Hand-over after the visit, seedling tray line.

The buyer is an integrator who equips rice nurseries. He needs a fixed line that separates nested empty seedling trays, fills them with soil, waters, sows and covers them, then stacks and palletises them. He fits it to one customer's hall, with his own fitters and welders, and supplies fence, anchors and services. We would build about twenty a year.

**Goods**
- Trays 600 x 300 x 30 mm, in nested bundles of 21, set on by hand at 650 to 850 mm height. A sown tray weighs about 6 kg.
- Pallets 1,300 x 1,100 x 150 mm, at least 130 trays on each.
- Soil tipped in from the yard at the rear by a loader: bucket 2.4 m wide, tipping over an edge up to 3.5 m high. One filling must last half an hour.
- Seed in hanging bulk bags. A bag weighs up to 1,000 kg, and the hall has no lifting gear.

**Output**
- 2,200 trays an hour.
- Up to 200 g of seed and 1.5 litres of water a tray.
- Palletising payload 60 kg.

**Site**
- Floor space 26 x 13.5 m, clear height 4.6 m, flat slab, no pits.
- Empty mass under 9 t, for freight.
- 400 V three-phase, 28 kW. Water at 3 bar, air at 6 bar.
- Damp soil and dust all day through a short season. One or two people tend the line, so moving parts must be out of reach (ISO 13857), with stops all along it.

**Money and means**
The integrator can pay about 260,000 euros ex works. We are a sheet-metal and welding shop. Twenty a year pays for no dies or moulds, and we have nobody to develop electronics.

---

## What 2,200 trays an hour asks

One tray must leave every 3,600 / 2,200 = 1.64 s. With trays end to end the sowing belts need 0.37 m/s. An 80 rpm gearmotor on a 100 mm drum gives 0.42 m/s, or about 2,510 trays an hour.

Bed soil 20 mm deep takes 0.6 x 0.3 x 0.020 x 2,200 = 7.9 m³/h. Seed takes 440 kg/h. The other load cases are the 1,000 kg bag, a 60 kg grip and a full pallet of about 0.9 t.

## Where soil, seed and pallets meet the line

| Choice | Taken | Rejected, and why |
|---|---|---|
| Soil supply | Two raised bins behind the line, each feeding a belt that rises 14° | Bins on the floor: their outlets would lie so low that the belts had to start in a pit |
| Seed supply | Own crane frame over the seeder | Fork truck: the hopper holds about 55 kg, or 8 minutes, so the truck would stand there holding the bag |
| Palletising unit | Stacks of five, 30 kg | Single trays: 1.64 s a cycle, while one long traverse takes 1.3 s. Ten trays use up the whole 60 kg |
| Placing | Travel, lift and turn; the pallet conveyor moves the pallet to each row | Robot arm or a third gantry axis: extra cost for a motion that the pallet chains already have |

The price settles the last row. A roller curve at each end folds the line, which keeps it to 23.0 x 11.9 m.

## One tray at a time

The bundle rests on two lower blades. Two upper blades enter under the second tray's rim, the lower ones draw back, and one tray drops. Each blade has a 32 mm guided cylinder with 25 mm stroke and 430 N. The dropped tray must clear the next: 0.6 m at 1.05 m/s takes 0.57 s, hence the faster belt there.

The stacker works the other way. Its 50 mm cylinder pushes with 1,060 N against 235 N for the four trays it lifts at most.

The rails' top flanges guide the tray bodies with 3 mm a side, so the straight belts need no separate guides.

## Soil depth and seed rate

Metering belts run under gates that adjust from 0 to 30 mm. Brushes then sweep the bed soil 10 mm under the rim and the cover soil 2 mm under it. Each brush unit stands between nuts on four M10 studs, so its depth can follow bristle wear.

A seed roller has 16 flutes and gives about 85 g a turn. One roller would need 86 rpm for 200 g a tray; two need 43, which gives the flutes longer to fill. They can run at 56 rpm.

Each bin holds about 6 m³. A ridge over the slot keeps most of the soil's weight off the floor belt. I estimate its pull at 2.3 kN, or 115 N m at the drum, against 250 N m; this is to be tested.

Two spray pipes give 35 l/min each.

## Forces on the moving axes

- **Palletizer lift:** mast, gripper and payload come to about 150 kg, or 1,470 N. The 2 kW servo gives 1,900 N rated and 5,700 N peak through rack and pinion.
- **Travel:** about 215 kg. 950 N rated gives 4.4 m/s². At 1.5 m/s the end stop takes ½ x 215 x 1.5² = 242 J; the shock absorbers take 400 J.
- **Turn:** load and gripper have about 3.3 kg m². Reaching 180°/s in 0.3 s needs 35 N m, against 70 N m peak.
- **Beam:** 250 x 150 x 6 tube. 2.1 kN in the middle of 2,350 mm bends it by under 0.1 mm. Size 30 profile rails carry the carriage.
- **Hoist:** 1,004 kg on a 40 mm sheave radius needs 394 N m; it gives 420.
- **Crane girder:** 10.6 kN x 2.51 m / 4 = 6.7 kN m, over 164 cm³, is 41 MPa. Each of the trolley's four wheels puts 2.65 kN on the 10 mm lower flange, 27.5 mm from the web; spread over 55 mm, that adds about 80 MPa. Together they stay well under the 235 MPa yield.
- **Pallet chains:** 920 kg at a friction of 0.2 is 1.8 kN, or 117 N m at the sprockets, against 250.
- **Pallet magazine lift:** ten pallets weigh 1.8 kN; the 100 mm cylinder gives 4.2 kN.

## Twenty a year, without dies

| Pieces | Material | Process and what it asks |
|---|---|---|
| Rails, guards, bin walls, cabinets | Mild steel S235, mostly 2 to 5 mm | Laser, press brake, paint; inside bends of twice the thickness |
| Legs, bin frames, crane, columns | S235 tube | Saw, drill, weld; few lengths |
| Hoppers, blades, spray parts | Stainless 304 | Laser, brake, weld; damp soil would strip paint |
| Drum and pallet shafts | S355 | Turned or cut from bar, standard keyways, zinc |
| Seed rollers | PA12 | Nylon powder printing; flutes need no cutter or mould |
| Rail and mast seats, carriage | S235 | Grooves milled after welding; carriage ground flat |

Blanks are brushed to break their edges before folding or welding. Tray and soil conveyors share one rail section in four lengths, with M10 holes every 100 mm, so stations and legs bolt on in steps of 100 mm.

Gearmotors, servos, cylinders, bearings, belts, hoist and all electronics are bought.

## Cables, hoses and stopping

A tray behind the legs carries the line's cables. Energy chains of radius 100 mm serve the palletizer, and of 75 mm the crane. Ten stop buttons share two safety channels. The drives brake for 0.5 s, then motor power and air drop; check valves hold the jaws and the pallet lift.

## Setting up and keeping it running

1. Weld and paint the frames; build each conveyor complete with legs and drive.
2. Align, splice and anchor the line; bolt on seeder, soil units, divider and stacker.
3. Set the inclined belts, then the bins over them. One tie and its strut under each bin are welded in on site.
4. Erect crane, pallet conveyor, magazine, palletizer and console; wire and test the stops.

Jack screws tension the belts. Each soil agitator comes out through a bolted hatch.

## Check against the brief

- **2,200 trays/h:** belts met, 2,510. Divider, stacker and palletizer to be tested; the palletizer has 8.2 s for five trays, of which the longest traverse takes 1.3 s each way.
- **Hand loading height:** met, 753 mm.
- **130 trays a pallet:** met, 150 in five layers. The pattern overhangs each pallet end by 10 mm.
- **Loader:** met. The rim is at 3.1 m, and 2.78 m is free beside the ladder.
- **Half an hour of soil:** met, about 45 minutes.
- **Seed:** capacity met, 260 g a tray at 2,200/h; evenness to be tested.
- **Water:** met, 1.9 litres from the 3 bar supply.
- **Payloads of 60 and 1,000 kg:** met by the figures above.
- **Space:** met, 23.0 x 11.9 m and 4.14 m high.
- **Mass:** estimated at 7.5 t; to be weighed.
- **Supply:** met for 400 V, water and air. The 28 kW are about the sum of the motors' ratings; the draw is to be measured.
- **Moving parts out of reach:** missed at the soil hoppers, the soil brushes, the seeder, the divider, the stacker and the pallet magazine. In the soil hoppers 40 mm grate holes ask for 200 mm and the paddles lie 207 mm down, but a slot of about 21 mm stays open at both ends of each grate, which asks for 850 mm. Before release the grate's floor must run on at both ends, to within about 4 mm of the hopper's sloping ends. The two soil brushes are open from above and need covers before release. A lid with a skirt at both ends isn't enough: the skirts must end about 20 mm over the trays' rims, as the brush can be set 13 mm lower. Where no tray stands under them, that leaves about 50 mm over the belts, which asks for 850 mm, and the bristles would be 70 mm away. So the covers have to be worked out with tunnels on both sides of each brush, round the metering belt, the spray pipes and the dust hood. Whether swept soil banks up under them is to be tested. The seeder's end guards leave 37 mm over the belts between trays, which asks for 850 mm, and the rollers lie 325 mm in: its tunnels must grow by about 525 mm at each end. Divider and stacker are covered only at their sides, with the blades at most about 420 mm under open tops; interlocked hoods with tunnels for the trays and bundles have to be worked out. The palletizer depends on the site's fence.
- **Stops all along:** met on the tray line, the inclined belts and the console, with ten buttons in all; missed at the pallet conveyor and its magazine, which have none. Before release both need buttons within reach of whoever works there, wired into the same two channels.
- **Damp and dust:** to be tested; the cabinets have gaskets and filters.
- **Price:** not costed; that must be done against the 260,000 euros before release. Moving the pallet instead of adding an axis, one rail section, and no dies serve it.

Trade-offs: spilt soil under the soil units and brushes falls on the floor, since nothing catches it. Damp soil is slippery there, so it must be caught before release. Folded pans between the legs are too small: each millimetre that a brush sweeps off is 0.6 x 0.3 x 0.001 x 2,200 = 0.4 m³/h, and a pan of 2 m x 330 mm x 70 mm holds 46 litres, or 7 minutes. Larger bins, or a belt like the one under the seeder, have to be worked out round the brushes' gearmotors, which hang in the same place; they add some mass, and bins need emptying. How much the brushes sweep off is to be tested. Cover screws run in thin sheet, some with only 2.5 threads, so they need care. The magazine is open on all sides, within reach of its lift and fingers. Before release it needs a gate on its loading side whose interlock stops both, and the chains below, while it is open, and screens on the other sides, with the pallets' way out inside the site's fence. Those chains also shift the pallet being filled, so palletising waits while the gate is open; the output test must include a refill. How far the gate must stand from the lift and fingers follows from the time they take to stop, which is to be measured. The model still lacks the longer grates, the brushes' covers, the seeder's longer tunnels, the hoods over divider and stacker, the stop buttons at the pallet conveyor and magazine, the catch for spilt soil, and the magazine's interlocked gate and screens.

design.py (build123d, millimetres) builds the pieces and their assembly, and ends with product, the parts list, where each made piece names the folder of its shop programs. Its other words: bodies: what moves as one, the first standing still; joins: how the copies of a body hold; joints: a tree, each at 0 in the pose drawn; couples: gears, screws, belts and cables; cables: drawn only; order: each copy with the way it comes from, and how far; show: about six seconds of the product at work; stands: false if it is held, hung or bolted down; mounted: what a wall, door or bench holds; beside: lies by the product; yearly: how many are made in a year; spec: the ratings, loads, sizes and flows of such a product; drives: what moves each axis; tools: tool points with their payload. Part 1 of 8:

FILE: design.py
"""Rice seedling tray sowing line: divider, soil units, seeder, stacker, palletizer and their conveyors. Work runs toward -x."""

import itertools
import math
from collections import defaultdict
from contextlib import contextmanager

from build123d import *


UP, DOWN, LEFT, RIGHT, FRONT, BACK = (Vector(v) for v in ((0, 0, 1), (0, 0, -1), (-1, 0, 0), (1, 0, 0), (0, -1, 0), (0, 1, 0)))
SIDES = (-1, 1)
ON = (Align.CENTER, Align.CENTER, Align.MIN)
UNDER = (Align.CENTER, Align.CENTER, Align.MAX)
TURNS = (Location(), Rot(0, 0, 180))

TRAY_L, TRAY_W, TRAY_H = 600, 300, 30
PALLET_L, PALLET_W, PALLET_H, PALLET_DECK = 1300, 1100, 150, 40
BRACKET_T = 8  # gussets, seats and tables
DOWEL_SLOT = 2  # of two dowels, one lies in a reamed hole, and one in a slot so much longer than wide
SCREW_SLOT = (10, 6.6)  # for M6 screws that lie metres apart; the head covers it
BEND = 2  # inside radius of every fold, in sheet thicknesses
# Every laser-cut blank is deburred by brushing before it is folded, welded or coated; its edges, broken 0.2 to 0.5, are drawn square

# Conveyor modules
RAIL_H, RAIL_T = 140, 3
HALF = 220  # centre of a conveyor to the outside of its rails
LANE, MOUTH, LEAD_IN = 143, 172, 600  # the top flanges guide the tray's body with 3 a side, and open out at both ends
GRID, GRID_Y = 100, 185  # square holes for M10 in both flanges, for legs and stations
DRUM_END = 90  # end of a rail to its drum or tail roller
DRUM_D, DRUM_WALL, DRUM_L, DISC_T = 100, 3, 300, 6
BELT_T, NARROW_W, NARROW_Y, WIDE_W = 3, 50, 115, 280
BELT_TOP = DRUM_D / 2 + BELT_T
LUG_H, PULLEY_W, HUB_D = 30, 56, 45  # the feed belt's lugs push a bundle 15 clear of its pulleys
LAGGING = 5  # rubber on the soil feeders' drums
CROSS, SLIDE_H = 40, 20  # cross tubes and slide rails
SHAFT_D, HEAVY_D, SHOULDER = 20, 30, 5
OVAL_PITCH, SQUARE_PITCH = 90, 83  # bolt holes of UCFL204 and UCF206
AXLE_D, AXLE_FLAT, AXLE_L = 20, 14, 490  # tail roller; the soil feeders' has an axle of HEAVY_D
JACK_Y, JACK_GAP, JACK_L, LUG_T = 236, 30, 100, 10  # belt tension screws with 51 of take-up
RAIL_LUG_T, SCRAPER_X, TAIL_GUARD_X = 20, 80, -30  # the lugs of a feeder's scraper and guard, from its drum and its tail roller
EYE_Z, LUG_EYE = BELT_TOP + 24, 40  # a light beam over the rails, and its hole in a lug
LINE_Z, FEED_Z = 560, 700  # drum axes of the sowing line and of the bundle feed
LINE_END, FEED_END = -7700, 11400  # where the two curves begin
TEETH = 16  # every sprocket
DRIVE_CHAIN = (12.7, 8.51, 7.75, 11.8)  # ISO 606 08B-1: pitch, roller, inner width, plate height
SHORT_DRIVE, LONG_DRIVE = 20, 26  # centre distances in pitches
PLATE_T, PLATE_W, MOTOR_PITCH, MOTOR_PILOT = 6, 130, 100, 70  # drive plate
TAKE_UP = 8  # the gearmotor slides in slots to tension its chain
CHAIN_Y, SPROCKET_L, SPROCKET_T = 270, 28, 7.2
SHEET_T, GUARD_GAP, GUARD_SCREWS = 2, 80, (90, 170)
BODY_D = SHAFT_D + SHOULDER
KEYS = {SHAFT_D: (6, 6, 3.5, 25), BODY_D: (8, 7, 4, 50), HEAVY_D: (8, 7, 4, 50)}  # DIN 6885 A: width, height, depth in the shaft, length
KEY_FIT = 0.03  # P9
WORMS = {SHAFT_D: (120, 88, 50, 125, 215), HEAVY_D: (165, 112, 75, 170, 280)}  # box, its width, worm offset, motor diameter and length
WORM_NECK = 45

# Leg frames
LEG_W, LEG_D, LEG_Y, LEG_WALL = 60, 40, 190, 2.5
PAD_L, PAD_W, PAD_T = 136, 56, 12
FOOT_Z, RUNG_Z, RUNG = 70, 300, 30
ANCHOR_HOLE = 14  # for M12 floor anchors
DUCT_L, DUCT_W, DUCT_H, DUCT_Z, DUCT_START = 3000, 100, 50, 410, -6950  # cable tray behind the legs
DUCT_HANGER_X = 2400  # a hanger carries the one tray's end that lies far from a leg

# Roller curves
CURVE_R, CURVE_LEAD, CURVE_T = 600, 50, 4
CURVE_SPAN = CURVE_R + CURVE_LEAD
ROLLER_D, ROLLER_L, ROLLER_AXLE, ROLLER_ANGLES = 40, 420, 14, [7.5 + 15 * k for k in range(6)]  # ROLLER_D: at the small end
TAPER = math.atan(ROLLER_D / 2 / (CURVE_R - ROLLER_L / 2))  # each cone points at the curve's centre, and its top lies level
ROLLER_Z = BELT_TOP - CURVE_R * math.tan(TAPER)
DRIVEN_ROLLERS, GUIDE_ROLLERS = (0, 3, 5), (2, 4)
EXIT_START, EXIT_MOUTH = 30, MOUTH - 4  # the guide that steers a tray into the next module
FENCE_Z, FENCE_H = 130, 90  # over the drums' axes

# Tray divider and stacker
DIVIDER_X, STACKER_X = 6900, -6600
CHEEK_T, CHEEK_Y, SHELF_T, SHELF_L, SHELF_Y = 4, 157, 10, 580, 312
SHELF_BOLTS, SHELF_POSTS = 500, [(s * 200, 295) for s in SIDES]
TAB_X, TAB_W, FLARE, FLARE_L = 200, 40, 10, 40  # the shelves' tabs in the cheeks, and the cheeks' lead-in
BLADE_L, BLADE_REACH, BLADE_TIP, BLADE_T = 500, 70, 157, 3  # the tip as drawn back
BLADE_Z, UPPER_REACH, UPPER_T = 11, 60, 2  # from a shelf's face; the upper blades have 2 to the tray's wall and to both rims
UPPER_SHELF_Z, DIVIDER_H, STACKER_H = 130, 540, 290  # over the rails
DIVIDER_L, DIVIDER_WAIST, STACKER_L = 1200, 145, 820
END_STOP_X, END_STOP_LOW, STACK_GATE_X = -285, 60, -400  # where a bundle ends up in the divider; the stacker's gate
DIVIDER_COVER_L, STACKER_COVER_L, VALVE_COVER_X = 650, 860, -480
COVER_Y = CHEEK_Y + 2 * GUARD_GAP + SHEET_T
GUIDED = {32: (112, 48, 63, 10, 25), 50: (148, 64, 94, 12, 50), 100: (240, 116, 270, 25, 200)}  # bore: width, height, length, plate, stroke
BLADE_CYLINDER_Y = BLADE_TIP + BLADE_REACH + GUIDED[32][3] + 2
SENSOR_D, LIFT_EDGE, BLADE_DOWEL_D = 12, 12, 5

# Soil units, brushes and watering
SOLE_W, SOLE_T, RISER_BOLTS, BOX_BOLTS = 50, 10, 1100, 300  # a riser is a length of leg tube on a tapped sole
RISER_H = LEG_W + SOLE_T
METER_Z = LINE_Z + RAIL_H + RISER_H
SOIL_UNITS = {"bed": (3900, 180, 800), "cover": (-4300, 0, 500)}  # head end of the metering belt, turn, hopper from there
HOPPER_FOOT, HOPPER_KNEE, HOPPER_TOP, HOPPER_LOW_X, HOPPER_TOP_X = RAIL_H / 2 + SHELF_T, 190, 570, 285, 385  # over the metering belt's axis
AGITATOR_Z, PADDLE_R, LEVEL_EYE = 280, 80, (0, 420)
HATCH_D, HATCH_W, HATCH_H, EAR_X = 170, 240, 200, 150
GRATE_L, GRATE_HOLE, GRATE_PITCH = 720, 40, 46  # ISO 13857 asks 200 behind such holes; the paddles stay 207 under them
GATE_SCREWS, GATE_Z, COLLAR_SCREWS = (-100, 100), 140, [(s * 250, 520) for s in SIDES]
BRUSHES, BRUSH_SLANT = {"bed": 2150, "cover": -5250}, 67.5
BRUSH_DS, BRUSH_DEPTHS = {"bed": 130, "cover": 120}, {"bed": 10, "cover": 2}  # as set, they sweep so far under the tray's rim
BRUSH_FOOT, BRUSH_TOP, BRUSH_STUD = 38, 70, 60  # the stands, from the axis; their studs let them 13 down and 12 up
DUST_X = -4700
SPRAY_X, SPRAY_PITCH, SPRAY_Z, PIPE_D, PIPE_WALL, HEADER = 1400, 200, 120, 26.9, 2.6, 40  # DN20
JETS, JET_PITCH, JET_D = 27, 10, 2  # in each pipe: 35 l/min leave at 6.9 m/s
PIPE_THREAD = 26.44  # G3/4
DRAIN_L, DRAIN_W, DRAIN_TOP, DRAIN_H, DRAIN_FALL = 1750, 336, 474, 70, 1.5  # from x = 0, between the legs; it catches the trays' drip for 3 s
DRAIN_HANGERS, DRAIN_SCREW_Z = (500, 1300), 455
SPIGOT_X, SPIGOT_D, SPIGOT_L, HOSE_WALL = 1720, 40, 50, 4
FOOT_IN = 160  # inner edge of a folded foot

# Seeder
SEEDER_X, SEEDER_L, SEEDER_H, SEEDER_BOLTS = -700, 1280, 270, 1100
SEED_X, SEED_Z, SEED_D, SEED_L, FLUTES, FLUTE_R = 280, 130, 70, 280, 16, 5  # two rollers of 85 g a turn: to 225 g a tray
SEED_TOP, SEED_SLOPE, SEED_THROAT, SEED_SIDE_Y = 620, 50, (20, 30), 141  # the slopes aim at the throat, seen from a roller's axis
SEED_FOOT_L, SEED_GRATE_L, SEED_GRATE_H = 800, 1270, 50  # the grate lies 405 over the rollers
SEED_GRATE_SCREWS = [(x, SEED_TOP - 20) for x in (-500, 0, 500)]
SEED_GUARD_X, TUNNEL_H, SEED_GUARD_TOP = 390, 20, 260  # the trays pass 7 under the end guards
SEED_GUARD_SCREWS = [(SEED_GUARD_X + 22, z) for z in (60, 220)]
RETURN_X, RETURN_Z = 400, 270

# Control boxes and console
BOX_W, BOX_D, BOX_LIP = 300, 480, 35
BOXES = {"Tall": (200, 820), "Low": (-6000, 500)}  # place on the line, height
PANEL_W, PANEL_H, PANEL_LEG, PANEL_T = 440, 300, 25, 4  # mounting plates
MODULE_W, MODULE_H, MODULE_PITCH, MODULE_STEP = 130, 200, 220, 135
SCREEN_Z, STOP_DROP, BUTTON_D = 570, 90, 22
PUSH_BUTTONS, PUSH_BLOCK = [(k * 70, 330) for k in (-1, 0, 1)], 22  # start, stop and reset, under the screen
CABLE_HOLE, BOX_HOLE, CONSOLE_HOLE = 110, (60, 75), 320
FAN_HOLE, FAN_FRAME, FAN_X, FAN_Z = 116, 140, 70, 220  # the air comes in low and leaves at the top
GASKET_W, GASKET_T, DOOR_GAP = 10, 3, 2
BOX_FLOOR = LINE_Z + RAIL_H / 2 + RISER_H + RAIL_T
CONSOLE_X, CONSOLE_Y, CONSOLE_D, CONSOLE_W, PLINTH_H = -7830, -4710, 500, 820, 100
CONSOLE_FRONT, CONSOLE_BACK, CONSOLE_FLAT = 900, 1100, 180  # over the plinth

# Soil bins and inclined belts
BINS = {"bed": (4100, 0), "cover": (-5220, 180)}  # middle along the line, turn
BIN_Y, BIN_L, BIN_W, BIN_LOW, BIN_TOP, BOARD_H = 3010, 3450, 2420, 1580, 2700, 400
POST, POST_WALL, RIM_H, TIE, TIE_Z, BASE_T = 100, 4, 50, 60, 830, 12
BIN_IN_X, BIN_IN_Y = BIN_L / 2 - RAIL_T - POST, BIN_W / 2 - RAIL_T - POST  # inner faces of legs and rims
FLOOR_Z, FLOOR_END, OUTLET_X = 1722, -1250, -1220  # the floor belt's axis and head end
SLOT_Y, SLOT_Z, SLOT_ENDS, OUTLET_H = 135, 1788, (-950, 1350), 90  # where the slopes end
RIBS = range(-750, 1051, 450)
STAY_ZS = (2000, 2060)  # the stays that tie the two slopes together over each rib
RIDGE_ENDS, RIDGE_W = (-1050, 1400), 400  # a roof over the slot: the floor belt bears 4 kPa and pulls 2.3 kN
SEAL_ENDS, SEAL_W, SEAL_T, SEAL_PITCH, SEAL_SCREW = (-1150, 1340), 90, 6, 480, 40  # rubber skirts along the slot
HINGE_SPANS = (2900, 1900)
LADDER_X, LADDER_W, LADDER_PITCH, LADDER_OFF = 1285, 400, 220, 200  # LADDER_OFF: from the wall, as ISO 14122-4 asks
BIN_BOX_W, BIN_BOX_H = 600, 400
INCLINE_Y, INCLINE_Z, INCLINE_SLOPE, INCLINE_STANDS = 200, 1470, 14, {"Tall": 810, "Short": 3010}
HOOD_X, ARCH_X, ARCH_L, ARCH_H, ARCH_R = 210, 610, 280, 330, 180
CHUTE_ENDS, CHUTE_TOP_ENDS, CHUTE_TOP, CHUTE_LEAN = (2650, 3250), (2600, 3800), 1500, 20  # along the belt, and across the hall

# Energy chains
LINK_H, LINK_IN, LINK_SIDE, LINK_PITCH = 35, 65, 12, 46  # 25 high inside
END_BACK, END_HINGE, END_FLOOR, END_SCREWS = 30, 40, 4, [(0, s * 20) for s in SIDES]  # an end bracket, from its screws
CHAIN_BENDS = {"Travel": 100, "Lift": 100, "Bridge": 75, "Trolley": 75}  # 11 and 8 diameters of the thickest cable
TROUGH_L, TROUGH_SCREWS, TROUGH_FEED = 1900, (-700, 700), -340  # TROUGH_FEED: the fixed end's screws
ARM_W, ARM_T, GROMMET_D, SADDLE_H = 50, 4, 40, 32

# Seed bag crane
CRANE_X, CRANE_YS, CRANE_H, RUNWAY_L, RUNWAY_H = 1020, (-1790, 720), 3620, 2370, 120
HEAD_L, HEAD_W = 220, 180  # the plates on top of the posts
BRACE_Z, CRANE_TIE_Z, TRACK_W, TRACK_H = 3330, 2765, 40, 20  # the wheels' flanges pass 12 over the runway, clear of the track's welds
TRACK_Z = CRANE_H + RUNWAY_H + TRACK_H
BRIDGE_X, TROLLEY_Y, HOOK_Z = -580, -180, 3000
TRUCK_L, TRUCK_W, TRUCK_TOP, TRUCK_T, WHEEL_BASE, WHEEL_D = 730, 130, 3940, 10, 500, 125
TREAD = TRACK_W + 10  # the wheels float by 5 each way
GIRDER_H, GIRDER_W, GIRDER_FLANGE, GIRDER_WEB, GIRDER_OVER = 160, 100, 10, 8, 130
TROLLEY_L, TROLLEY_WHEEL, SHEAVE_R, SHEAVE_DROP = 300, 90, 40, 230
TROLLEY_STOP = 900  # from the middle of the girder
LIMIT_X, LIMIT_GAP, LIMIT_OUT, LIMIT_RUN = 100, 4, 28, 80  # the limit switches stop the bridge so far before its buffers meet
VANE_L, VANE_TOP = 100, CRANE_H + RUNWAY_H + 6
BRIDGE_PANEL_Y, BRIDGE_PANEL_D, BRIDGE_PANEL_SCREWS = 1075, 110, [(s * 118, e * 40) for s in SIDES for e in SIDES]  # from the middle of the girder
TROUGH_OFF, BRIDGE_TROUGH_Z, TROLLEY_TROUGH_X, TROLLEY_FEED = 75, CRANE_H + 20, -125, 555  # TROUGH_OFF: from a lug's root to its screw
BAG_D, BAG_LOW, BAG_TOP = 700, 1720, 2700

# Pallet conveyor and magazine
PALLET_X, PALLET_Z, PALLET_HALF, PALLET_WALL, PALLET_CHAIN_Y, SKIRT_Z = -9410, 570, 530, 5, 470, 150
PALLET_CHAIN = (25.4, 15.88, 17.02, 21)  # ISO 606 16B-1
SECTIONS = [(-7480, 1600), (-5880, 1600), (-4280, 1600), (-2680, 4000)]  # head end and length
SECTION_RUNS = {1600: 56, 4000: 150}  # centre distances in pitches
WEAR_H, WEAR_RIDGE = 15, (16, 3.5)  # the plastic guide on which the chain's rollers ride
WEAR_SLOT = 20  # its middle screw fixes the guide; slots at the others take its scatter and its growth over 20 K each way
FISH_PITCH, FISH_Z = 260, 190  # the plates that tie the sections together
PALLET_GUIDE_T, GUIDE_FLARE, GUIDE_FLARE_L, GUIDE_LEG_W = 8, 15, 95, 60  # each end of a side guide opens by 25
MAGAZINE_Y, MAGAZINE_H, MAGAZINE_POST, MAGAZINE_POSTS = 600, 2550, 80, (700, 800)
BAR_Z, BAR_H, GUIDE_X, GUIDE_Y, GUIDE_T = 920, 150, 450, 520, 6
PALLETS_HELD, PALLET_PLAY, OPEN_FACE = 10, 5, 2  # faces count anticlockwise from +x
FINGER_Y, FINGER_REACH, FINGER_DROP, TABLE_GAP, LIFT_OUT = 300, 60, 33, 20, 45

# Palletizer
MAST_X, PICK_Y, STOP_AT = -9080, -3370, 500  # the mast as it stands; STOP_AT: from the pick belt's head end
COLUMN, COLUMN_XS, BEAM_H, BEAM_W, BEAM_Z, BEAM_OVER = 160, (-1210, 1140), 250, 150, 2350, 190  # x from the mast
SEAT_L, GUIDE_L, GUIDE_PITCH, GUIDE_SPREAD, GUIDE_W = 2060, 1820, 160, 190, 28  # size 30 profile rails
SEAT_T, SEAT_FACE = 15, 13  # rails and racks lie in grooves that are milled after welding, against one wall as their datum
BLOCK_H, BLOCK_X, BLOCK_ZS = 45, 88, (0, 310)
CARRIAGE_T, CARRIAGE_HALF, CARRIAGE_LOW, CARRIAGE_TOP = 19.5, 210, -140, 440  # ground from 20; heights from the beam's middle
PINION_R, RACK_L, RACK_W, RACK_T = 47.75, 1600, 26, 29  # module 3, 300 a turn
X_PINION, Z_PINION = (150, 11), (-107, 270)
X_TRAVEL, BUFFER_L = 740, 30
SHOCK_D, SHOCK_STROKE, SHOCK_OUT, SHOCK_LUG_T = 33, 30, 50, 20  # a shock absorber stops the loaded carriage from 1.5 m/s with 12 kN
LIFT_SHOCK_D, LIFT_SHOCK_STROKE, LIFT_SHOCK_OUT = 25, 25, 30  # one in each end plate of the mast stops it from 1 m/s
SHOCK_HEAD, SHOCK_PITCH = 5, 1.5
PICK_X = LINE_END - CURVE_SPAN - MAST_X
MAST, MAST_TOP, CAP_T = 80, 3630, 12
ARM_X, ARM_SCREW_ZS, MAST_END_Z, MAST_EXIT = 120, (20, 50), 3480, 60  # the chains' arms on the carriage; the lift chain's end and the wrist's cables on the mast
CARRIAGE_HOLE, BRACKET_HOLE_Z = (80, 230), 100  # for the cables
WRIST_W, WRIST_H, TABLE_H, JAW_DROP = 150, 90, 40, 240
WRIST_DOWEL_D = 6
RELIEF_ENDS, RELIEF_Y = (480, 1100), 195  # in the pick belt's top flanges, from its drum: the toes close 9 under the rim, with nothing below them
JAW_OPEN, JAW_T, JAW_L, STACK_PITCH = 173, 6, 560, 340  # the jaws press on the trays' rims; open, each clears the next stack by 11
JAW_TOE, TOE_T = 9, 4  # shut, a toe lies under the lowest rim by so much
JAW_RAIL_L, JAW_RAIL_Y, JAW_BLOCK_X, JAW_BLOCK_H = 290, 250, 112, 28  # size 15 profile rails take the jaws' moment

# Trays and pallets on the line
STACK_H, BUNDLE_H, PILE_H, NEST_PITCH = 165, 270, 650, 12  # five sown trays; nested empty trays
LOADED_PALLETS = ((-1900, 4, 0), (PICK_Y, 3, 13), (-6770, 1, 30))  # place, section, stacks
SPARE_PALLETS = [(13510, -3280), (13510, -1980)]


# ---------------------------------------------------------------- features that many pieces share

def grid(w, h):
    return [(i * w / 2, j * h / 2) for i in SIDES for j in SIDES]


def around(centres, pattern):
    return [(x + u, y + v) for x, y in centres for u, v in pattern]


def box_points(x0, y0, x1, y1):
    return [(x0, y0), (x1, y0), (x1, y1), (x0, y1)]


def rounded(w, h, r):
    with BuildSketch() as section:
        RectangleRounded(w, h, r)
    return section.sketch


def bores(plane, points, d, depth):
    """Cutters for round holes that go from a plane against its normal."""
    return [Solid.make_cylinder(d / 2, depth, Plane(plane.from_local_coords((*p, 0)), z_dir=-plane.z_dir)) for p in points]


def slots(plane, points, length, width, depth):
    """Cutters like those of bores(), for slots along the plane's x."""
    with BuildPart() as cutters:
        with BuildSketch(plane):
            with Locations(*points):
                SlotOverall(length, width)
        extrude(amount=-depth)
    return cutters.solids()


def fold_face(points, t, r):
    """Section of a sheet whose middle follows the points, with bends of inside radius r."""
    points = [Vector(p) for p in points]
    ways = [(b - a).normalized() for a, b in zip(points, points[1:])]
    skins = []
    for off in (t / 2, -t / 2):
        at, edges = points[0] + UP.cross(ways[0]) * off, []
        start = at
        for corner, a, b in zip(points[1:], ways, ways[1:]):
            turn = math.atan2(a.cross(b).Z, a.dot(b))
            back = (r + t / 2) * math.tan(abs(turn) / 2)
            centre = corner - a * back + UP.cross(a) * math.copysign(r + t / 2, turn)
            first, last = corner - a * back + UP.cross(a) * off, corner + b * back + UP.cross(b) * off
            middle = centre + (first + last - centre * 2).normalized() * (first - centre).length
            edges += [Edge.make_line(at, first), Edge.make_three_point_arc(first, middle, last)]
            at = last
        end = points[-1] + UP.cross(ways[-1]) * off
        skins.append((start, end, [*edges, Edge.make_line(at, end)]))
    (a0, a1, left), (b0, b1, right) = skins
    return Face(Wire([*left, Edge.make_line(a1, b1), *right, Edge.make_line(b0, a0)]))


def folded(points, t, length, plane=Plane.YZ, r=None):
    """A sheet folded to one section, drawn on the plane and centred on it."""
    with BuildPart() as sheet:
        with BuildSketch(plane):
            add(fold_face(points, t, r or BEND * t))
        extrude(amount=length / 2, both=True)
    return sheet.part


def plate(outline, t, holes=None, corner=0):
    """A flat plate on z = 0; holes maps a diameter to its places."""
    with BuildPart() as blank:
        with BuildSketch() as flat:
            Polygon(*outline, align=None)
            if corner:
                fillet(flat.vertices(), corner)
            for d, points in (holes or {}).items():
                with Locations(*points):
                    Circle(d / 2, mode=Mode.SUBTRACT)
        extrude(amount=t, dir=UP)
    return blank.part


def pan(outline, depth, t, holes=None, open_edges=()):
    """A sheet on z = 0 with a flange folded up along each edge of its anticlockwise outline; depth: one for all, or one each."""
    depths = depth if isinstance(depth, tuple) else [depth] * len(outline)
    corners = [Vector(p) for p in outline]
    ways = [(b - a).normalized() for a, b in zip(corners, corners[1:] + corners[:1])]
    inset = [0 if k in open_edges else (BEND + 1) * t for k in range(len(corners))]
    floor = [c + (ways[k] * inset[k - 1] - ways[k - 1] * inset[k]) / ways[k - 1].cross(ways[k]).Z for k, c in enumerate(corners)]
    with BuildPart() as sheet:
        add(plate([(p.X, p.Y) for p in floor], t, holes))
        for k, (a, b) in enumerate(zip(floor, floor[1:] + floor[:1])):
            if inset[k]:
                edge = Plane((a + b) / 2, x_dir=ways[k].cross(UP), z_dir=-ways[k])
                add(folded([(-t, t / 2), ((BEND + 0.5) * t, t / 2), ((BEND + 0.5) * t, depths[k])], t, (b - a).length - 2 * t, edge))
    return sheet.part


def channel(width, depth, t, length):
    """A sheet on z = 0 with both sides folded up; it runs along x."""
    y = (width - t) / 2
    return folded([(-y, depth), (-y, t / 2), (y, t / 2), (y, depth)], t, length)


def channel_end(width, depth, t):
    """It is welded on all round, and so makes a channel tight."""
    with BuildPart() as end:
        with BuildSketch() as face:
            Rectangle(width, depth, align=(Align.CENTER, Align.MIN))
            fillet(face.vertices().group_by(Axis.Y)[0], (BEND + 1) * t)
        extrude(amount=t)
    return end.part


def tube(w, h, wall, length, start=0, end=0):
    """Rectangular hollow section along z from 0, with its ends mitred across w."""
    with BuildPart() as bar:
        with BuildSketch(Plane.XY.offset(-w)):
            RectangleRounded(w, h, 2 * wall)
            RectangleRounded(w - 2 * wall, h - 2 * wall, wall, mode=Mode.SUBTRACT)
        extrude(amount=length + 2 * w)
        for z, mitre, keep in ((0, start, Keep.TOP), (length, end, Keep.BOTTOM)):
            split(bisect_by=Plane((0, 0, z), z_dir=(-math.tan(math.radians(mitre)), 0, 1)), keep=keep)
    return bar.part


def pipe(d, wall, length):
    with BuildPart() as bar:
        with BuildSketch():
            Circle(d / 2)
            if wall:
                Circle(d / 2 - wall, mode=Mode.SUBTRACT)
        extrude(amount=length)
    return bar.part


def flat_bar(w, h, length):
    with BuildPart() as bar:
        Box(w, h, length, align=ON)
    return bar.part


def drilled(blank, *cutters):
    with BuildPart() as piece:
        add(blank)
        add([cutter for some in cutters for cutter in some], mode=Mode.SUBTRACT)
    return piece.part


def dowelled(blank, dowels, d, t):
    """Through the metal on z = 0: a hole for the first dowel, and a slot along x for the second."""
    face = Plane.XY.offset(t)
    return drilled(blank, bores(face, dowels[:1], d, t), slots(face, dowels[1:], d + DOWEL_SLOT, d, t))


def slab_plane(corners):
    a, b, c = (Vector(p) for p in corners[:3])
    return Plane(a, x_dir=b - a, z_dir=(b - a).cross(c - b))


def slab(corners, t):
    """A flat plate between corners in space, which run anticlockwise seen from the side where the metal lies."""
    return plate([tuple(slab_plane(corners).to_local_coords(Vector(p)))[:2] for p in corners], t)


def keyway(d, z, tight=KEY_FIT):
    """Cutter for the DIN 6885 keyway on the +x side of a shaft along z."""
    w, h, deep, length = KEYS[d]
    with BuildPart() as cutter:
        with BuildSketch(Plane((d / 2 - deep, 0, z), x_dir=UP, z_dir=RIGHT)):
            SlotOverall(length, w - tight)
        extrude(amount=h)
    return cutter.part


def keyed_bore(d, play=0):
    """Section of a hub's bore with its DIN 6885 keyway toward +x."""
    w, h, deep, _ = KEYS[d]
    with BuildSketch() as bore:
        Circle((d + play) / 2)
        Rectangle(d / 2 - deep + h + 0.3, w + play, align=(Align.MIN, Align.CENTER))
    return bore.sketch


def shaft(d, z0, z1, keys=(), shoulders=0):
    """Journals of diameter d; between the shoulders, at that distance each way."""
    with BuildPart() as bar:
        with Locations((0, 0, z0)):
            Cylinder(d / 2, z1 - z0, align=ON)
        chamfer(bar.edges().filter_by(GeomType.CIRCLE), 1)
        if shoulders:
            Cylinder((d + SHOULDER) / 2, 2 * shoulders)
        for z in keys:
            add(keyway(d, z), mode=Mode.SUBTRACT)
    return bar.part


def loop(centres, radius, t, width):
    """An endless band round two wheels on the x axis, with its width along z."""
    with BuildPart() as band:
        with BuildSketch():
            with Locations((centres / 2, 0)):
                SlotCenterToCenter(centres, 2 * (radius + t))
                SlotCenterToCenter(centres, 2 * radius, mode=Mode.SUBTRACT)
        extrude(amount=width / 2, both=True)
    return band.part


# ---------------------------------------------------------------- standard parts

HEX = {6: (10, 4, 5.2), 8: (13, 5.3, 6.8), 10: (16, 6.4, 8.4), 12: (18, 7.5, 10.8), 16: (24, 10, 14.8)}  # across flats, head, nut
CAP = {4: (7, 3), 5: (8.5, 4), 6: (10, 5), 8: (13, 6), 10: (16, 8)}  # head, key
PITCH = {4: 0.7, 5: 0.8, 6: 1, 8: 1.25, 10: 1.5, 12: 1.75, 16: 2}


def hexagon(af):
    with BuildSketch() as section:
        RegularPolygon(af / 2, 6, major_radius=False)
    return section.sketch


def hex_bolt(d, length):
    with BuildPart() as bolt:
        extrude(hexagon(HEX[d][0]), HEX[d][1])
        Cylinder(d / 2, length, align=UNDER)
    return bolt.part


def hex_nut(d):
    with BuildPart() as nut:
        extrude(hexagon(HEX[d][0]), HEX[d][2])
        Hole(d / 2)
    return nut.part


def cap_screw(d, length):
    with BuildPart() as screw:
        Cylinder(CAP[d][0] / 2, d, align=ON)
        Cylinder(d / 2, length, align=UNDER)
        extrude(Pos(0, 0, 0.45 * d) * hexagon(CAP[d][1]), d, mode=Mode.SUBTRACT)
    return screw.part


SUNK_HEAD = 2.24  # ISO 10642, in diameters


def sunk_screw(d, length):
    r = SUNK_HEAD * d / 2
    with BuildPart() as screw:
        Cone(d / 2, r, r - d / 2, align=UNDER)
        Cylinder(d / 2, length, align=UNDER)
        extrude(hexagon(CAP[d][1] - 1), -0.55 * d, mode=Mode.SUBTRACT)
    return screw.part


def set_screw(d, length):
    with BuildPart() as screw:
        Cylinder(d / 2, length, align=UNDER)
        extrude(hexagon(d / 2), -0.6 * d, mode=Mode.SUBTRACT)
    return screw.part


def dowel(d, length):
    return pipe(d, 0, length)


def tapped(d, plane, points, depth, male=False, pitch=None):
    """The list of threads for holes made by bores()."""
    return [{"male": male, "d": d, "pitch": pitch or PITCH[d], "from": plane.from_local_coords((*p, 0)), "to": plane.from_local_coords((*p, -depth))} for p in points]


# ---------------------------------------------------------------- conveyor modules
# A module's origin is its drum's axis; x runs to the tail roller, so the belt carries toward -x.

def rail_section(length):
    """Web on y = 0, flanges toward +y; both rails of a module are alike."""
    mid, flange, web = (RAIL_H - RAIL_T) / 2, HALF - LANE, Plane.XZ.offset(1)
    tail = length - 2 * DRUM_END
    with BuildPart() as rail:
        add(folded([(flange, mid), (RAIL_T / 2, mid), (RAIL_T / 2, -mid), (flange, -mid)], RAIL_T, length - 1, Plane.YZ.offset(tail / 2)))
        with BuildSketch():
            for end, inward in ((-DRUM_END, 1), (tail + DRUM_END, -1)):
                with Locations((end, flange)):
                    Polygon(*[(0, 0), (0, LANE - MOUTH), (inward * min(LEAD_IN, length / 2 - 20), 0)][::inward], align=None)
        extrude(amount=RAIL_H, both=True, mode=Mode.SUBTRACT)
        with BuildSketch(web):
            with Locations((-DRUM_END, 0)):  # the drum and the tail roller slide in from the ends
                SlotCenterToCenter(2 * DRUM_END, HEAVY_D + 10)
            with Locations((tail + DRUM_END, 0)):
                Rectangle(2 * DRUM_END + AXLE_D + 30, AXLE_FLAT + 0.4)
            with Locations((0, OVAL_PITCH / 2), (0, -OVAL_PITCH / 2), *grid(SQUARE_PITCH, SQUARE_PITCH)):
                Rectangle(11, 11)
        extrude(amount=-RAIL_T - 2, mode=Mode.SUBTRACT)
        with Locations((tail / 2, HALF - GRID_Y)), GridLocations(GRID, 0, length // GRID, 1):
            Box(11, 11, RAIL_H, mode=Mode.SUBTRACT)
    return rail.part


def make_rail_600():
    return rail_section(600)


def make_rail_1600():
    return rail_section(1600)


def make_rail_2800():
    return rail_section(2800)


def make_rail_3600():
    return rail_section(3600)


def pick_rail(up):
    """Its top flange, toward that side of z = 0, is cut away where the palletizer's jaws come down."""
    start, end = RELIEF_ENDS
    with BuildPart() as rail:
        add(rail_section(3600))
        with BuildSketch():
            with Locations(((start + end) / 2, HALF - RELIEF_Y)):
                RectangleRounded(end - start, HALF, 10, align=(Align.CENTER, Align.MIN))
        extrude(amount=up * RAIL_H, mode=Mode.SUBTRACT)
    return rail.part


def make_right_pick_rail():
    return pick_rail(1)


def make_left_pick_rail():
    return pick_rail(-1)


def make_cross_tube():
    return tube(CROSS, CROSS, 2, 2 * (HALF - RAIL_T))


def bed_length(length):
    return length - 2 * DRUM_END - DRUM_D - 50


def slide_rail(length):
    return tube(CROSS, SLIDE_H, 2, bed_length(length))


def make_slide_rail_600():
    return slide_rail(600)


def make_slide_rail_1600():
    return slide_rail(1600)


def make_slide_rail_2800():
    return slide_rail(2800)


def make_slide_rail_3600():
    return slide_rail(3600)


def slider_bed(length):
    y, top = (DRUM_L - RAIL_T) / 2, SLIDE_H - RAIL_T / 2
    return folded([(-y, 0), (-y, top), (y, top), (y, 0)], RAIL_T, bed_length(length))


def make_slider_bed_1600():
    return slider_bed(1600)


def make_slider_bed_2800():
    return slider_bed(2800)


def make_slider_bed_3600():
    return slider_bed(3600)


def web_lug(t):
    """Its edge at -x is welded to a rail's web."""
    return plate(box_points(HALF - JACK_Y, -16, 16, 16), t, {10: [(0, 0)]})


def make_jack_lug():
    return web_lug(LUG_T)


def make_rail_lug():
    return web_lug(RAIL_LUG_T)


def make_sensor_lug():
    return plate(box_points(-20, 0, 20, LUG_EYE + 20), CHEEK_T, {SENSOR_D: [(0, LUG_EYE)]}, 3)


STOP_SCREWS = [(s * 45, 0) for s in SIDES]


def make_stop_plate():
    return plate(box_points(-55, -36, 55, 36), PLATE_T, {4: STOP_SCREWS}, 4)


def make_stop_case():
    """It holds a stop button's contacts; the cable leaves toward -y."""
    with BuildPart() as case:
        add(plate(box_points(-53, -20, 53, 20), PLATE_T, {4.5: STOP_SCREWS}, 4))
        extrude(rounded(72, 72, 6), 60)
        add(bores(Plane.XY.offset(60), [(0, 0)], BUTTON_D, 20), mode=Mode.SUBTRACT)
    return case.part


def make_drum_shell():
    return pipe(DRUM_D, DRUM_WALL, DRUM_L)


def make_heavy_drum_shell():
    return pipe(DRUM_D - 2 * LAGGING, DRUM_WALL, DRUM_L)


def make_drum_lagging():
    return pipe(DRUM_D, LAGGING - 0.05, DRUM_L)


def drum_disc(shell, d):
    with BuildPart() as disc:
        Cylinder(shell / 2 - DRUM_WALL - 0.15, DISC_T, align=ON)
        Hole((d + SHOULDER) / 2 + 0.15)
    return disc.part


def make_drum_disc():
    return drum_disc(DRUM_D, SHAFT_D)


def make_heavy_drum_disc():
    return drum_disc(DRUM_D - 2 * LAGGING, HEAVY_D)


KEY_Y = {"chain": CHAIN_Y + 10, SHAFT_D: HALF + WORM_NECK + 40, HEAVY_D: HALF + WORM_NECK + 55}


def make_drum_shaft():
    return shaft(SHAFT_D, -HALF - 38, CHAIN_Y + SPROCKET_L - 3, [KEY_Y["chain"]], HALF + 2)


def make_long_drum_shaft():
    return shaft(SHAFT_D, -HALF - 38, KEY_Y[SHAFT_D] + 45, [KEY_Y[SHAFT_D]], HALF + 2)


def make_roller_shaft():
    """Keyed for the feed belt's two pulleys, or for a seed roller."""
    with BuildPart() as bar:
        add(make_long_drum_shaft())
        add([keyway(BODY_D, s * NARROW_Y) for s in SIDES], mode=Mode.SUBTRACT)
    return bar.part


def hub_screw(length):
    """The set screw's hole in the hub of a roller or pulley of that length, opposite the keyway."""
    return Plane((-HUB_D / 2, 0, 0), x_dir=FRONT, z_dir=LEFT), [(0, length / 2 + 12)]


def make_timing_pulley():
    """AT10, 32 teeth, drawn to its tips"""
    with BuildPart() as pulley:
        Cylinder(DRUM_D / 2, PULLEY_W)
        Cylinder(HUB_D / 2, PULLEY_W / 2 + 24, align=ON)
        extrude(keyed_bore(BODY_D), PULLEY_W, both=True, mode=Mode.SUBTRACT)
        add(bores(*hub_screw(PULLEY_W), 6, HUB_D / 2), mode=Mode.SUBTRACT)
    return pulley.part


def make_heavy_drum_shaft():
    return shaft(HEAVY_D, -HALF - 44, KEY_Y[HEAVY_D] + 55, [KEY_Y[HEAVY_D]], HALF + 2)


def make_key_6():
    return keyway(SHAFT_D, 0, 0)


def make_key_8():
    return keyway(HEAVY_D, 0, 0)


def tail_axle(d):
    with BuildPart() as axle:
        Cylinder(d / 2, AXLE_L)
        with Locations(*[(0, s * AXLE_FLAT, e * AXLE_L / 2) for s in SIDES for e in SIDES]):
            Box(d, AXLE_FLAT, AXLE_L - 2 * (HALF - RAIL_T) + 0.4, mode=Mode.SUBTRACT)
        Cylinder(d / 2 + 4, DRUM_L - 40)
    return axle.part


def make_tail_axle():
    return tail_axle(AXLE_D)


def make_heavy_tail_axle():
    return tail_axle(HEAVY_D)


def tail_roller(d, lands=()):
    """Rims at both ends, and the lands (middle, width), keep the belts on track."""
    with BuildPart() as roller:
        Cylinder(DRUM_D / 2, DRUM_L)
        for z, width in (*lands, *[(s * (DRUM_L / 2 - 4.75), 9.5) for s in SIDES]):
            with Locations((0, 0, z)):
                Cylinder(DRUM_D / 2 + 2, width)
        Cylinder(DRUM_D / 2 - DRUM_WALL, DRUM_L - 39.8, mode=Mode.SUBTRACT)
        Hole(d / 2 + 0.05)
    return roller.part


def make_tail_roller():
    return tail_roller(AXLE_D, [(0, 2 * NARROW_Y - NARROW_W - 1)])


def make_soil_tail_roller():
    return tail_roller(AXLE_D)


def make_heavy_tail_roller():
    return tail_roller(HEAVY_D)


LUG_BOLTS = [(0, s * JACK_Y) for s in SIDES]


def make_tail_guard():
    """Shuts a feeder's tail nip from below and from behind; it lies under the rails, at z = 0."""
    blank = folded([(-170, -SHEET_T / 2), (160, -SHEET_T / 2), (160, RAIL_H - 10)], SHEET_T, 2 * JACK_Y + 32, Plane.XZ)
    return drilled(blank, bores(Plane.XY, LUG_BOLTS, 11, SHEET_T))


def make_belt_scraper():
    """Its bar lies under the rails, at z = 0; its lip presses on the belt under the drum."""
    tip = RAIL_H / 2 - BELT_TOP + 0.5
    with BuildPart() as scraper:
        Box(40, 2 * JACK_Y + 32, BRACKET_T, align=UNDER)
        with BuildSketch(Plane.XZ):
            Polygon((-19, -BRACKET_T), (-19, 0), (2 - SCRAPER_X, tip), (-SCRAPER_X, tip - 4), align=None)
        extrude(amount=WIDE_W / 2, both=True)
        add(bores(Plane.XY, LUG_BOLTS, 11, BRACKET_T), mode=Mode.SUBTRACT)
    return scraper.part


def belt(length, width):
    return loop(length - 2 * DRUM_END, DRUM_D / 2, BELT_T, width)


def make_tray_belt_600():
    """AT10, 116 teeth, with one lug; drawn without its teeth"""
    with BuildPart() as band:
        add(belt(600, NARROW_W))
        with Locations((600 - 2 * DRUM_END, -BELT_TOP - LUG_H / 2 + 0.1)):
            Box(16, LUG_H + 0.2, NARROW_W)
    return band.part


def make_tray_belt_1600():
    return belt(1600, NARROW_W)


def make_tray_belt_2800():
    return belt(2800, NARROW_W)


def make_tray_belt_3600():
    return belt(3600, NARROW_W)


def make_soil_belt_1600():
    return belt(1600, WIDE_W)


def make_soil_belt_2800():
    return belt(2800, WIDE_W)


def make_soil_belt_3600():
    return belt(3600, WIDE_W)


BEARINGS = {SHAFT_D: (12, 25.5, 56, 28.2, 2.3, 31), HEAVY_D: (14, 31, 80, 39.7, 2.1, 38.1)}  # flange, height, hub, ring, its start and length


def bearing_housing(d):
    flange, height, hub, ring, _, _ = BEARINGS[d]
    with BuildPart() as housing:
        with BuildSketch():
            if d == SHAFT_D:
                Polygon((-30, -9), (-10, -52), (0, -56.5), (10, -52), (30, -9), (30, 9), (10, 52), (0, 56.5), (-10, 52), (-30, 9), align=None)
            else:
                RectangleRounded(108, 108, 12)
            with Locations(*bearing_bolts(d)):
                Circle(6, mode=Mode.SUBTRACT)
        extrude(amount=flange, dir=UP)
        Cylinder(hub / 2, height, align=ON)
        Hole(ring / 2 + 0.05)
        with Locations((0, 0, height / 2)):  # the balls' track
            Cylinder(ring / 2 + 4.05, 8.1, mode=Mode.SUBTRACT)
    return housing.part


def bearing_ring(d):
    _, height, _, ring, start, length = BEARINGS[d]
    with BuildPart() as inner:
        with Locations((0, 0, start)):
            Cylinder(ring / 2, length, align=ON)
        with Locations((0, 0, height / 2)):
            Cylinder(ring / 2 + 4, 8)
        Hole(d / 2)
        add(bores(Plane.YZ.offset(ring / 2), [(0, start + length - 4)], 6, ring / 2), mode=Mode.SUBTRACT)
    return inner.part


def bearing_holes(plane, centres, t):
    """Cutters for a shaft of 20 with either its bearing or its gearmotor."""
    return bores(plane, centres, HEAVY_D, t) + bores(plane, [(x + u, y + v) for x, y in centres for u, v in bearing_bolts(SHAFT_D) + bearing_bolts(HEAVY_D)], 11, t)


def bearing_bolts(d):
    return [(0, s * OVAL_PITCH / 2) for s in SIDES] if d == SHAFT_D else grid(SQUARE_PITCH, SQUARE_PITCH)


def make_bearing_20_housing():
    return bearing_housing(SHAFT_D)


def make_bearing_20_ring():
    return bearing_ring(SHAFT_D)


def make_bearing_30_housing():
    return bearing_housing(HEAVY_D)


def make_bearing_30_ring():
    return bearing_ring(HEAVY_D)


def motor_frame(d, length):
    """A finned induction motor with its fan cowl and terminal box (+y), from z = 0 down."""
    with BuildPart() as frame:
        Cylinder(d / 2 - 8, length - 10, align=UNDER)
        with Locations((0, 0, -0.08 * length)):
            with PolarLocations(d / 2 - 6, 12, start_angle=15):
                Box(12, 4, 0.6 * length, align=UNDER)
        with Locations((0, 0, -length)):
            Cylinder(d / 2, 0.3 * length, align=ON)
        with Locations((0, d / 2 + 6, -0.35 * length)):
            Box(80, 56, 80)
    return frame.part


def worm_motor_place(d):
    box, _, offset, motor_d, _ = WORMS[d]
    return Plane((box / 2 - 1, offset, WORM_NECK + motor_d / 2 - 12), x_dir=DOWN, z_dir=LEFT).location


def worm_case(d):
    """Output flange on z = 0, hollow shaft along z, motor toward +x."""
    box, wide, offset, motor_d, motor_l = WORMS[d]
    with BuildPart() as case:
        with BuildSketch():
            RectangleRounded(108, 108, 10)
            with Locations(*grid(SQUARE_PITCH, SQUARE_PITCH)):
                Circle(5, mode=Mode.SUBTRACT)
        extrude(amount=14)
        Cylinder(42, WORM_NECK, align=ON)
        with BuildSketch(Plane.XY.offset(WORM_NECK)):
            with Locations((0, offset / 4)):
                RectangleRounded(box, box + offset / 2, 14)
        extrude(amount=wide)
        with Locations(worm_motor_place(d)):
            add(motor_frame(motor_d, motor_l))
        Hole(d / 2 + 8.05)
        with Locations((0, 0, WORM_NECK + wide / 2)):
            Cylinder(d / 2 + 14.05, 30.1, mode=Mode.SUBTRACT)
    return case.part


def worm_output(d):
    wide = WORMS[d][1]
    with BuildPart() as sleeve:
        with Locations((0, 0, WORM_NECK + wide / 2)):
            Cylinder(d / 2 + 8, wide + 4)
            Cylinder(d / 2 + 14, 30)  # the worm wheel's hub
        extrude(keyed_bore(d), 2 * wide, mode=Mode.SUBTRACT)
    return sleeve.part


def make_worm_gearmotor():
    return worm_case(SHAFT_D)


def make_worm_output():
    return worm_output(SHAFT_D)


def make_heavy_gearmotor():
    return worm_case(HEAVY_D)


def make_heavy_output():
    return worm_output(HEAVY_D)


INLINE_MOTOR = (Location((0, 0, -95), (0, 0, -90)), 125, 215)


def make_inline_gearmotor():
    """Flange on z = 0, shaft toward +z."""
    with BuildPart() as case:
        with BuildSketch():
            RectangleRounded(122, 122, 10)
        extrude(amount=-14)
        Cylinder(MOTOR_PILOT / 2 - 0.2, 4, align=ON)
        Cylinder(54, 95, align=UNDER)
        with Locations(INLINE_MOTOR[0]):
            add(motor_frame(*INLINE_MOTOR[1:]))
        add(bores(Plane.XY, grid(MOTOR_PITCH, MOTOR_PITCH), 8, 14), mode=Mode.SUBTRACT)
        add(bores(Plane.XY.offset(4), [(0, 0)], SHAFT_D + 0.1, 64), mode=Mode.SUBTRACT)
        with Locations((0, 0, -40)):
            Cylinder(30.05, 20.1, mode=Mode.SUBTRACT)
    return case.part


def make_inline_output():
    with BuildPart() as output:
        add(shaft(SHAFT_D, -58, CHAIN_Y + SPROCKET_L - 3 - HALF))
        add(keyway(SHAFT_D, KEY_Y["chain"] - HALF))
        with Locations((0, 0, -40)):
            Cylinder(30, 20)  # the last gear wheel
    return output.part


def pitch_radius(chain):
    return chain[0] / 2 / math.sin(math.pi / TEETH)


def toothed_rim(chain):
    r, roller = pitch_radius(chain), chain[1]
    with BuildSketch() as rim:
        Circle(r + 0.25 * roller)
        with PolarLocations(r + roller / 2, TEETH):
            SlotOverall(2 * roller + 0.2, roller + 0.2, mode=Mode.SUBTRACT)
    return rim.sketch


def sprocket(chain, thick, hub, length, bore):
    """Teeth about z = 0, hub toward +z, set screw over the key."""
    with BuildPart() as wheel:
        extrude(toothed_rim(chain), thick / 2, both=True)
        Cylinder(hub / 2, length - thick / 2, align=ON)
        extrude(keyed_bore(bore), length, both=True, mode=Mode.SUBTRACT)
        add(bores(Plane.YZ.offset(hub / 2), [(0, length / 2)], 6, hub / 2), mode=Mode.SUBTRACT)
    return wheel.part


def roller_chain(chain, run):
    """Round two like sprockets, run pitches apart on the x axis."""
    pitch, roller, inner, plate_h = chain
    r, centres = pitch_radius(chain), run * pitch
    with BuildPart() as links:
        with Locations(*[(0, 0, s * (inner / 2 + 1.5)) for s in SIDES]):  # the plates of each side as one band
            add(loop(centres, r - plate_h / 2, plate_h, 3))
        for x, start in ((0, 90), (centres, -90)):
            with Locations((x, 0)), PolarLocations(r, TEETH // 2 + 1, start, 180, endpoint=True):
                Cylinder(roller / 2, inner)
        with Locations(*[(centres / 2, s * r) for s in SIDES]):  # the rollers of each straight run as one bar
            Box(centres - 4 * pitch, roller, inner)
    return links.part


def make_sprocket():
    return sprocket(DRIVE_CHAIN, SPROCKET_T, 46, SPROCKET_L, SHAFT_D)


def make_drive_chain():
    return roller_chain(DRIVE_CHAIN, SHORT_DRIVE)


def make_long_drive_chain():
    return roller_chain(DRIVE_CHAIN, LONG_DRIVE)


def drive_plate(run):
    """Clamped under the driven shaft's bearing; the gearmotor sits toward +x."""
    centres, r = run * DRIVE_CHAIN[0], OVAL_PITCH / 2
    bolts = [(r, 0), (-r, 0), (0, r), (0, -r)] if run == SHORT_DRIVE else [(-s * r * math.cos(math.radians(BRUSH_SLANT)), s * r * math.sin(math.radians(BRUSH_SLANT))) for s in SIDES]
    motor = [(centres + x, y) for x, y in grid(MOTOR_PITCH, MOTOR_PITCH)]
    holes = {HEAVY_D: [(0, 0)], 11: bolts, 6: [(x, 0) for x in GUARD_SCREWS]}
    with BuildPart() as blank:
        add(plate(box_points(-PLATE_W / 2, -PLATE_W / 2, centres + PLATE_W / 2 + TAKE_UP / 2, PLATE_W / 2), PLATE_T, holes, 5))
        with BuildSketch():
            for d, points in ((MOTOR_PILOT, [(centres, 0)]), (9, motor)):
                with Locations(*points):
                    SlotCenterToCenter(TAKE_UP, d)
        extrude(amount=PLATE_T, mode=Mode.SUBTRACT)
    return blank.part


def make_drive_plate():
    return drive_plate(SHORT_DRIVE)


def make_long_drive_plate():
    return drive_plate(LONG_DRIVE)


def standoff(length, stud):
    with BuildPart() as post:
        extrude(hexagon(10), length)
        Cylinder(3, stud, align=UNDER)
        add(bores(Plane.XY.offset(length), [(0, 0)], 6, 14), mode=Mode.SUBTRACT)
    return post.part


def make_standoff():
    return standoff(GUARD_GAP, PLATE_T)


def make_long_standoff():
    return standoff(2 * GUARD_GAP, CHEEK_T)


def brush_outline(*corners):
    """corners: as seen from the front, about the brush's axis."""
    turned = [Vector(p).rotate(Axis.Z, 180 - BRUSH_SLANT) for p in corners]
    return [(round(p.X), -round(p.Y)) for p in reversed(turned)]

GUARDS = {  # outline, with x from the driven shaft to the gearmotor; the drive's centres; the edges whose flange belongs to the back
    "Chain guard": (box_points(-70, -85, 360, 85), SHORT_DRIVE, ()),
    "Long chain guard": (box_points(-70, -85, 470, 85), SHORT_DRIVE, ()),
    "Wide chain guard": (box_points(-75, -120, 335, 120), SHORT_DRIVE, ()),
    "Angled chain guard": ([(-70, -330), (110, -330), (110, -110), (470, -110), (470, 110), (-70, 110)], SHORT_DRIVE, (1,)),
    "Round chain guard": ([(-130, -180), (370, -180), (450, -100), (450, 100), (370, 180), (-130, 180), (-210, 100), (-210, -100)], SHORT_DRIVE, ()),
    "Bed brush guard": (brush_outline((80, 150), (-70, 150), (-300, -170), (-300, -400), (80, -400)), LONG_DRIVE, ()),
    "Cover brush guard": (brush_outline((80, 130), (-60, 130), (-230, -250), (-230, -400), (-45, -400), (80, -60)), LONG_DRIVE, ()),
}


def guard(name):
    outline, _, open_edges = GUARDS[name]
    return pan(outline, GUARD_GAP, SHEET_T, {6.6: [(x, 0) for x in GUARD_SCREWS]}, open_edges)


def guard_back(name):
    """Welded on the drive plate, it shuts the guard from behind"""
    outline, run, lips = GUARDS[name]
    count, reach = len(outline), run * DRIVE_CHAIN[0] + TAKE_UP / 2
    with BuildPart() as back:
        add(pan([(x, -y) for x, y in reversed(outline)], GUARD_GAP - 6, SHEET_T, open_edges=[k for k in range(count) if count - 2 - k not in lips]))
        with BuildSketch():
            with Locations((reach / 2, 0)):
                RectangleRounded(reach + PLATE_W - 10, PLATE_W - 10, 10)
        extrude(amount=SHEET_T, mode=Mode.SUBTRACT)
    return back.part


def make_chain_guard():
    return guard("Chain guard")


def make_chain_guard_back():
    return guard_back("Chain guard")


def make_long_chain_guard():
    return guard("Long chain guard")


def make_long_chain_guard_back():
    return guard_back("Long chain guard")


def make_wide_chain_guard():
    return guard("Wide chain guard")


def make_wide_chain_guard_back():
    return guard_back("Wide chain guard")


def make_angled_chain_guard():
    return guard("Angled chain guard")


def make_angled_chain_guard_back():
    return guard_back("Angled chain guard")


def make_round_chain_guard():
    return guard("Round chain guard")


def make_round_chain_guard_back():
    return guard_back("Round chain guard")


def make_bed_brush_guard():
    return guard("Bed brush guard")


def make_bed_brush_guard_back():
    return guard_back("Bed brush guard")


def make_cover_brush_guard():
    return guard("Cover brush guard")


def make_cover_brush_guard_back():
    return guard_back("Cover brush guard")


def make_joint_cover():
    """Shields the bearing and the jack screw where two modules meet."""
    return folded([(GRID_Y + PAD_W / 2, -RAIL_H / 2 - 9), (HALF + 60, -RAIL_H / 2 - 9), (HALF + 60, RAIL_H / 2), (HALF + 1, RAIL_H / 2)], SHEET_T, 500)


# ---------------------------------------------------------------- leg frames

def leg_length(axis_z):
    return axis_z - RAIL_H / 2 - 2 * PAD_T - FOOT_Z


DUCT_HOLE = (Plane((0, LEG_D / 2, 0), x_dir=LEFT, z_dir=BACK), [(0, DUCT_Z - FOOT_Z - PAD_T)])


def leg(axis_z):
    return drilled(tube(LEG_W, LEG_D, LEG_WALL, leg_length(axis_z)), bores(*DUCT_HOLE, 6, LEG_WALL))


def make_line_leg():
    return leg(LINE_Z)


def make_feed_leg():
    return leg(FEED_Z)


def make_leg_rung():
    return tube(RUNG, RUNG, 2, 2 * LEG_Y - LEG_D)


PAD_HOLES = [(s * GRID / 2, 0) for s in SIDES]


def make_rail_pad():
    return plate(box_points(-PAD_L / 2, -PAD_W / 2, PAD_L / 2, PAD_W / 2), PAD_T, {10: PAD_HOLES})


def make_foot_plate():
    return plate(box_points(-LEG_W / 2 - 5, -LEG_D / 2 - 5, LEG_W / 2 + 5, LEG_D / 2 + 5), PAD_T, {16: [(0, 0)]})


def make_cable_tray():
    """Its near wall lies on y = 0."""
    with BuildPart() as tray:
        Box(DUCT_L - 2, DUCT_W, DUCT_H, align=(Align.CENTER, Align.MIN, Align.CENTER))
        with Locations((0, DUCT_W / 2, 1.5)):
            Box(DUCT_L, DUCT_W - 3, DUCT_H, mode=Mode.SUBTRACT)
        with GridLocations(GRID, 0, DUCT_L // GRID, 1):
            Box(20, 4, 7, mode=Mode.SUBTRACT)
    return tray.part


def make_anchor_foot():
    """A levelling foot with a lug for an M12 floor anchor"""
    with BuildPart() as foot:
        Cylinder(30, 6, align=ON)
        with Locations((0, 0, 6)):
            Cone(30, 14, 14, align=ON)
        extrude(Pos(0, 0, 20) * hexagon(24), 9)
        Cylinder(8, 110, align=ON)
        extrude(Pos(0, 0, FOOT_Z) * hexagon(HEX[16][0]), -HEX[16][2])  # its lock nut, as part of it
        add(plate(box_points(0, -20, 80, 20), 5, {ANCHOR_HOLE: [(60, 0)]}, 8))
    return foot.part


def make_top_strap():
    """A splice pad under a top flange, which keeps out of the trays' way"""
    return plate(box_points(-PAD_L / 2, MOUTH - GRID_Y, PAD_L / 2, PAD_W / 2 - 2), PAD_T, {10: PAD_HOLES})


# ---------------------------------------------------------------- roller curves

def curve_band(side, height):
    """A strip rolled through a quarter turn, on the inside or outside of the curve."""
    r = CURVE_R + side * (HALF - CURVE_T / 2)
    return folded([(r, -CURVE_LEAD), (r, r), (-CURVE_LEAD, r)], CURVE_T, height, Plane.XY, r - CURVE_T / 2)


AXLE_END = HALF - CURVE_T - 0.05


def screw_z(side):
    """Height of a roller's screw in the inner or the outer rail."""
    return ROLLER_Z - side * AXLE_END * math.tan(TAPER)
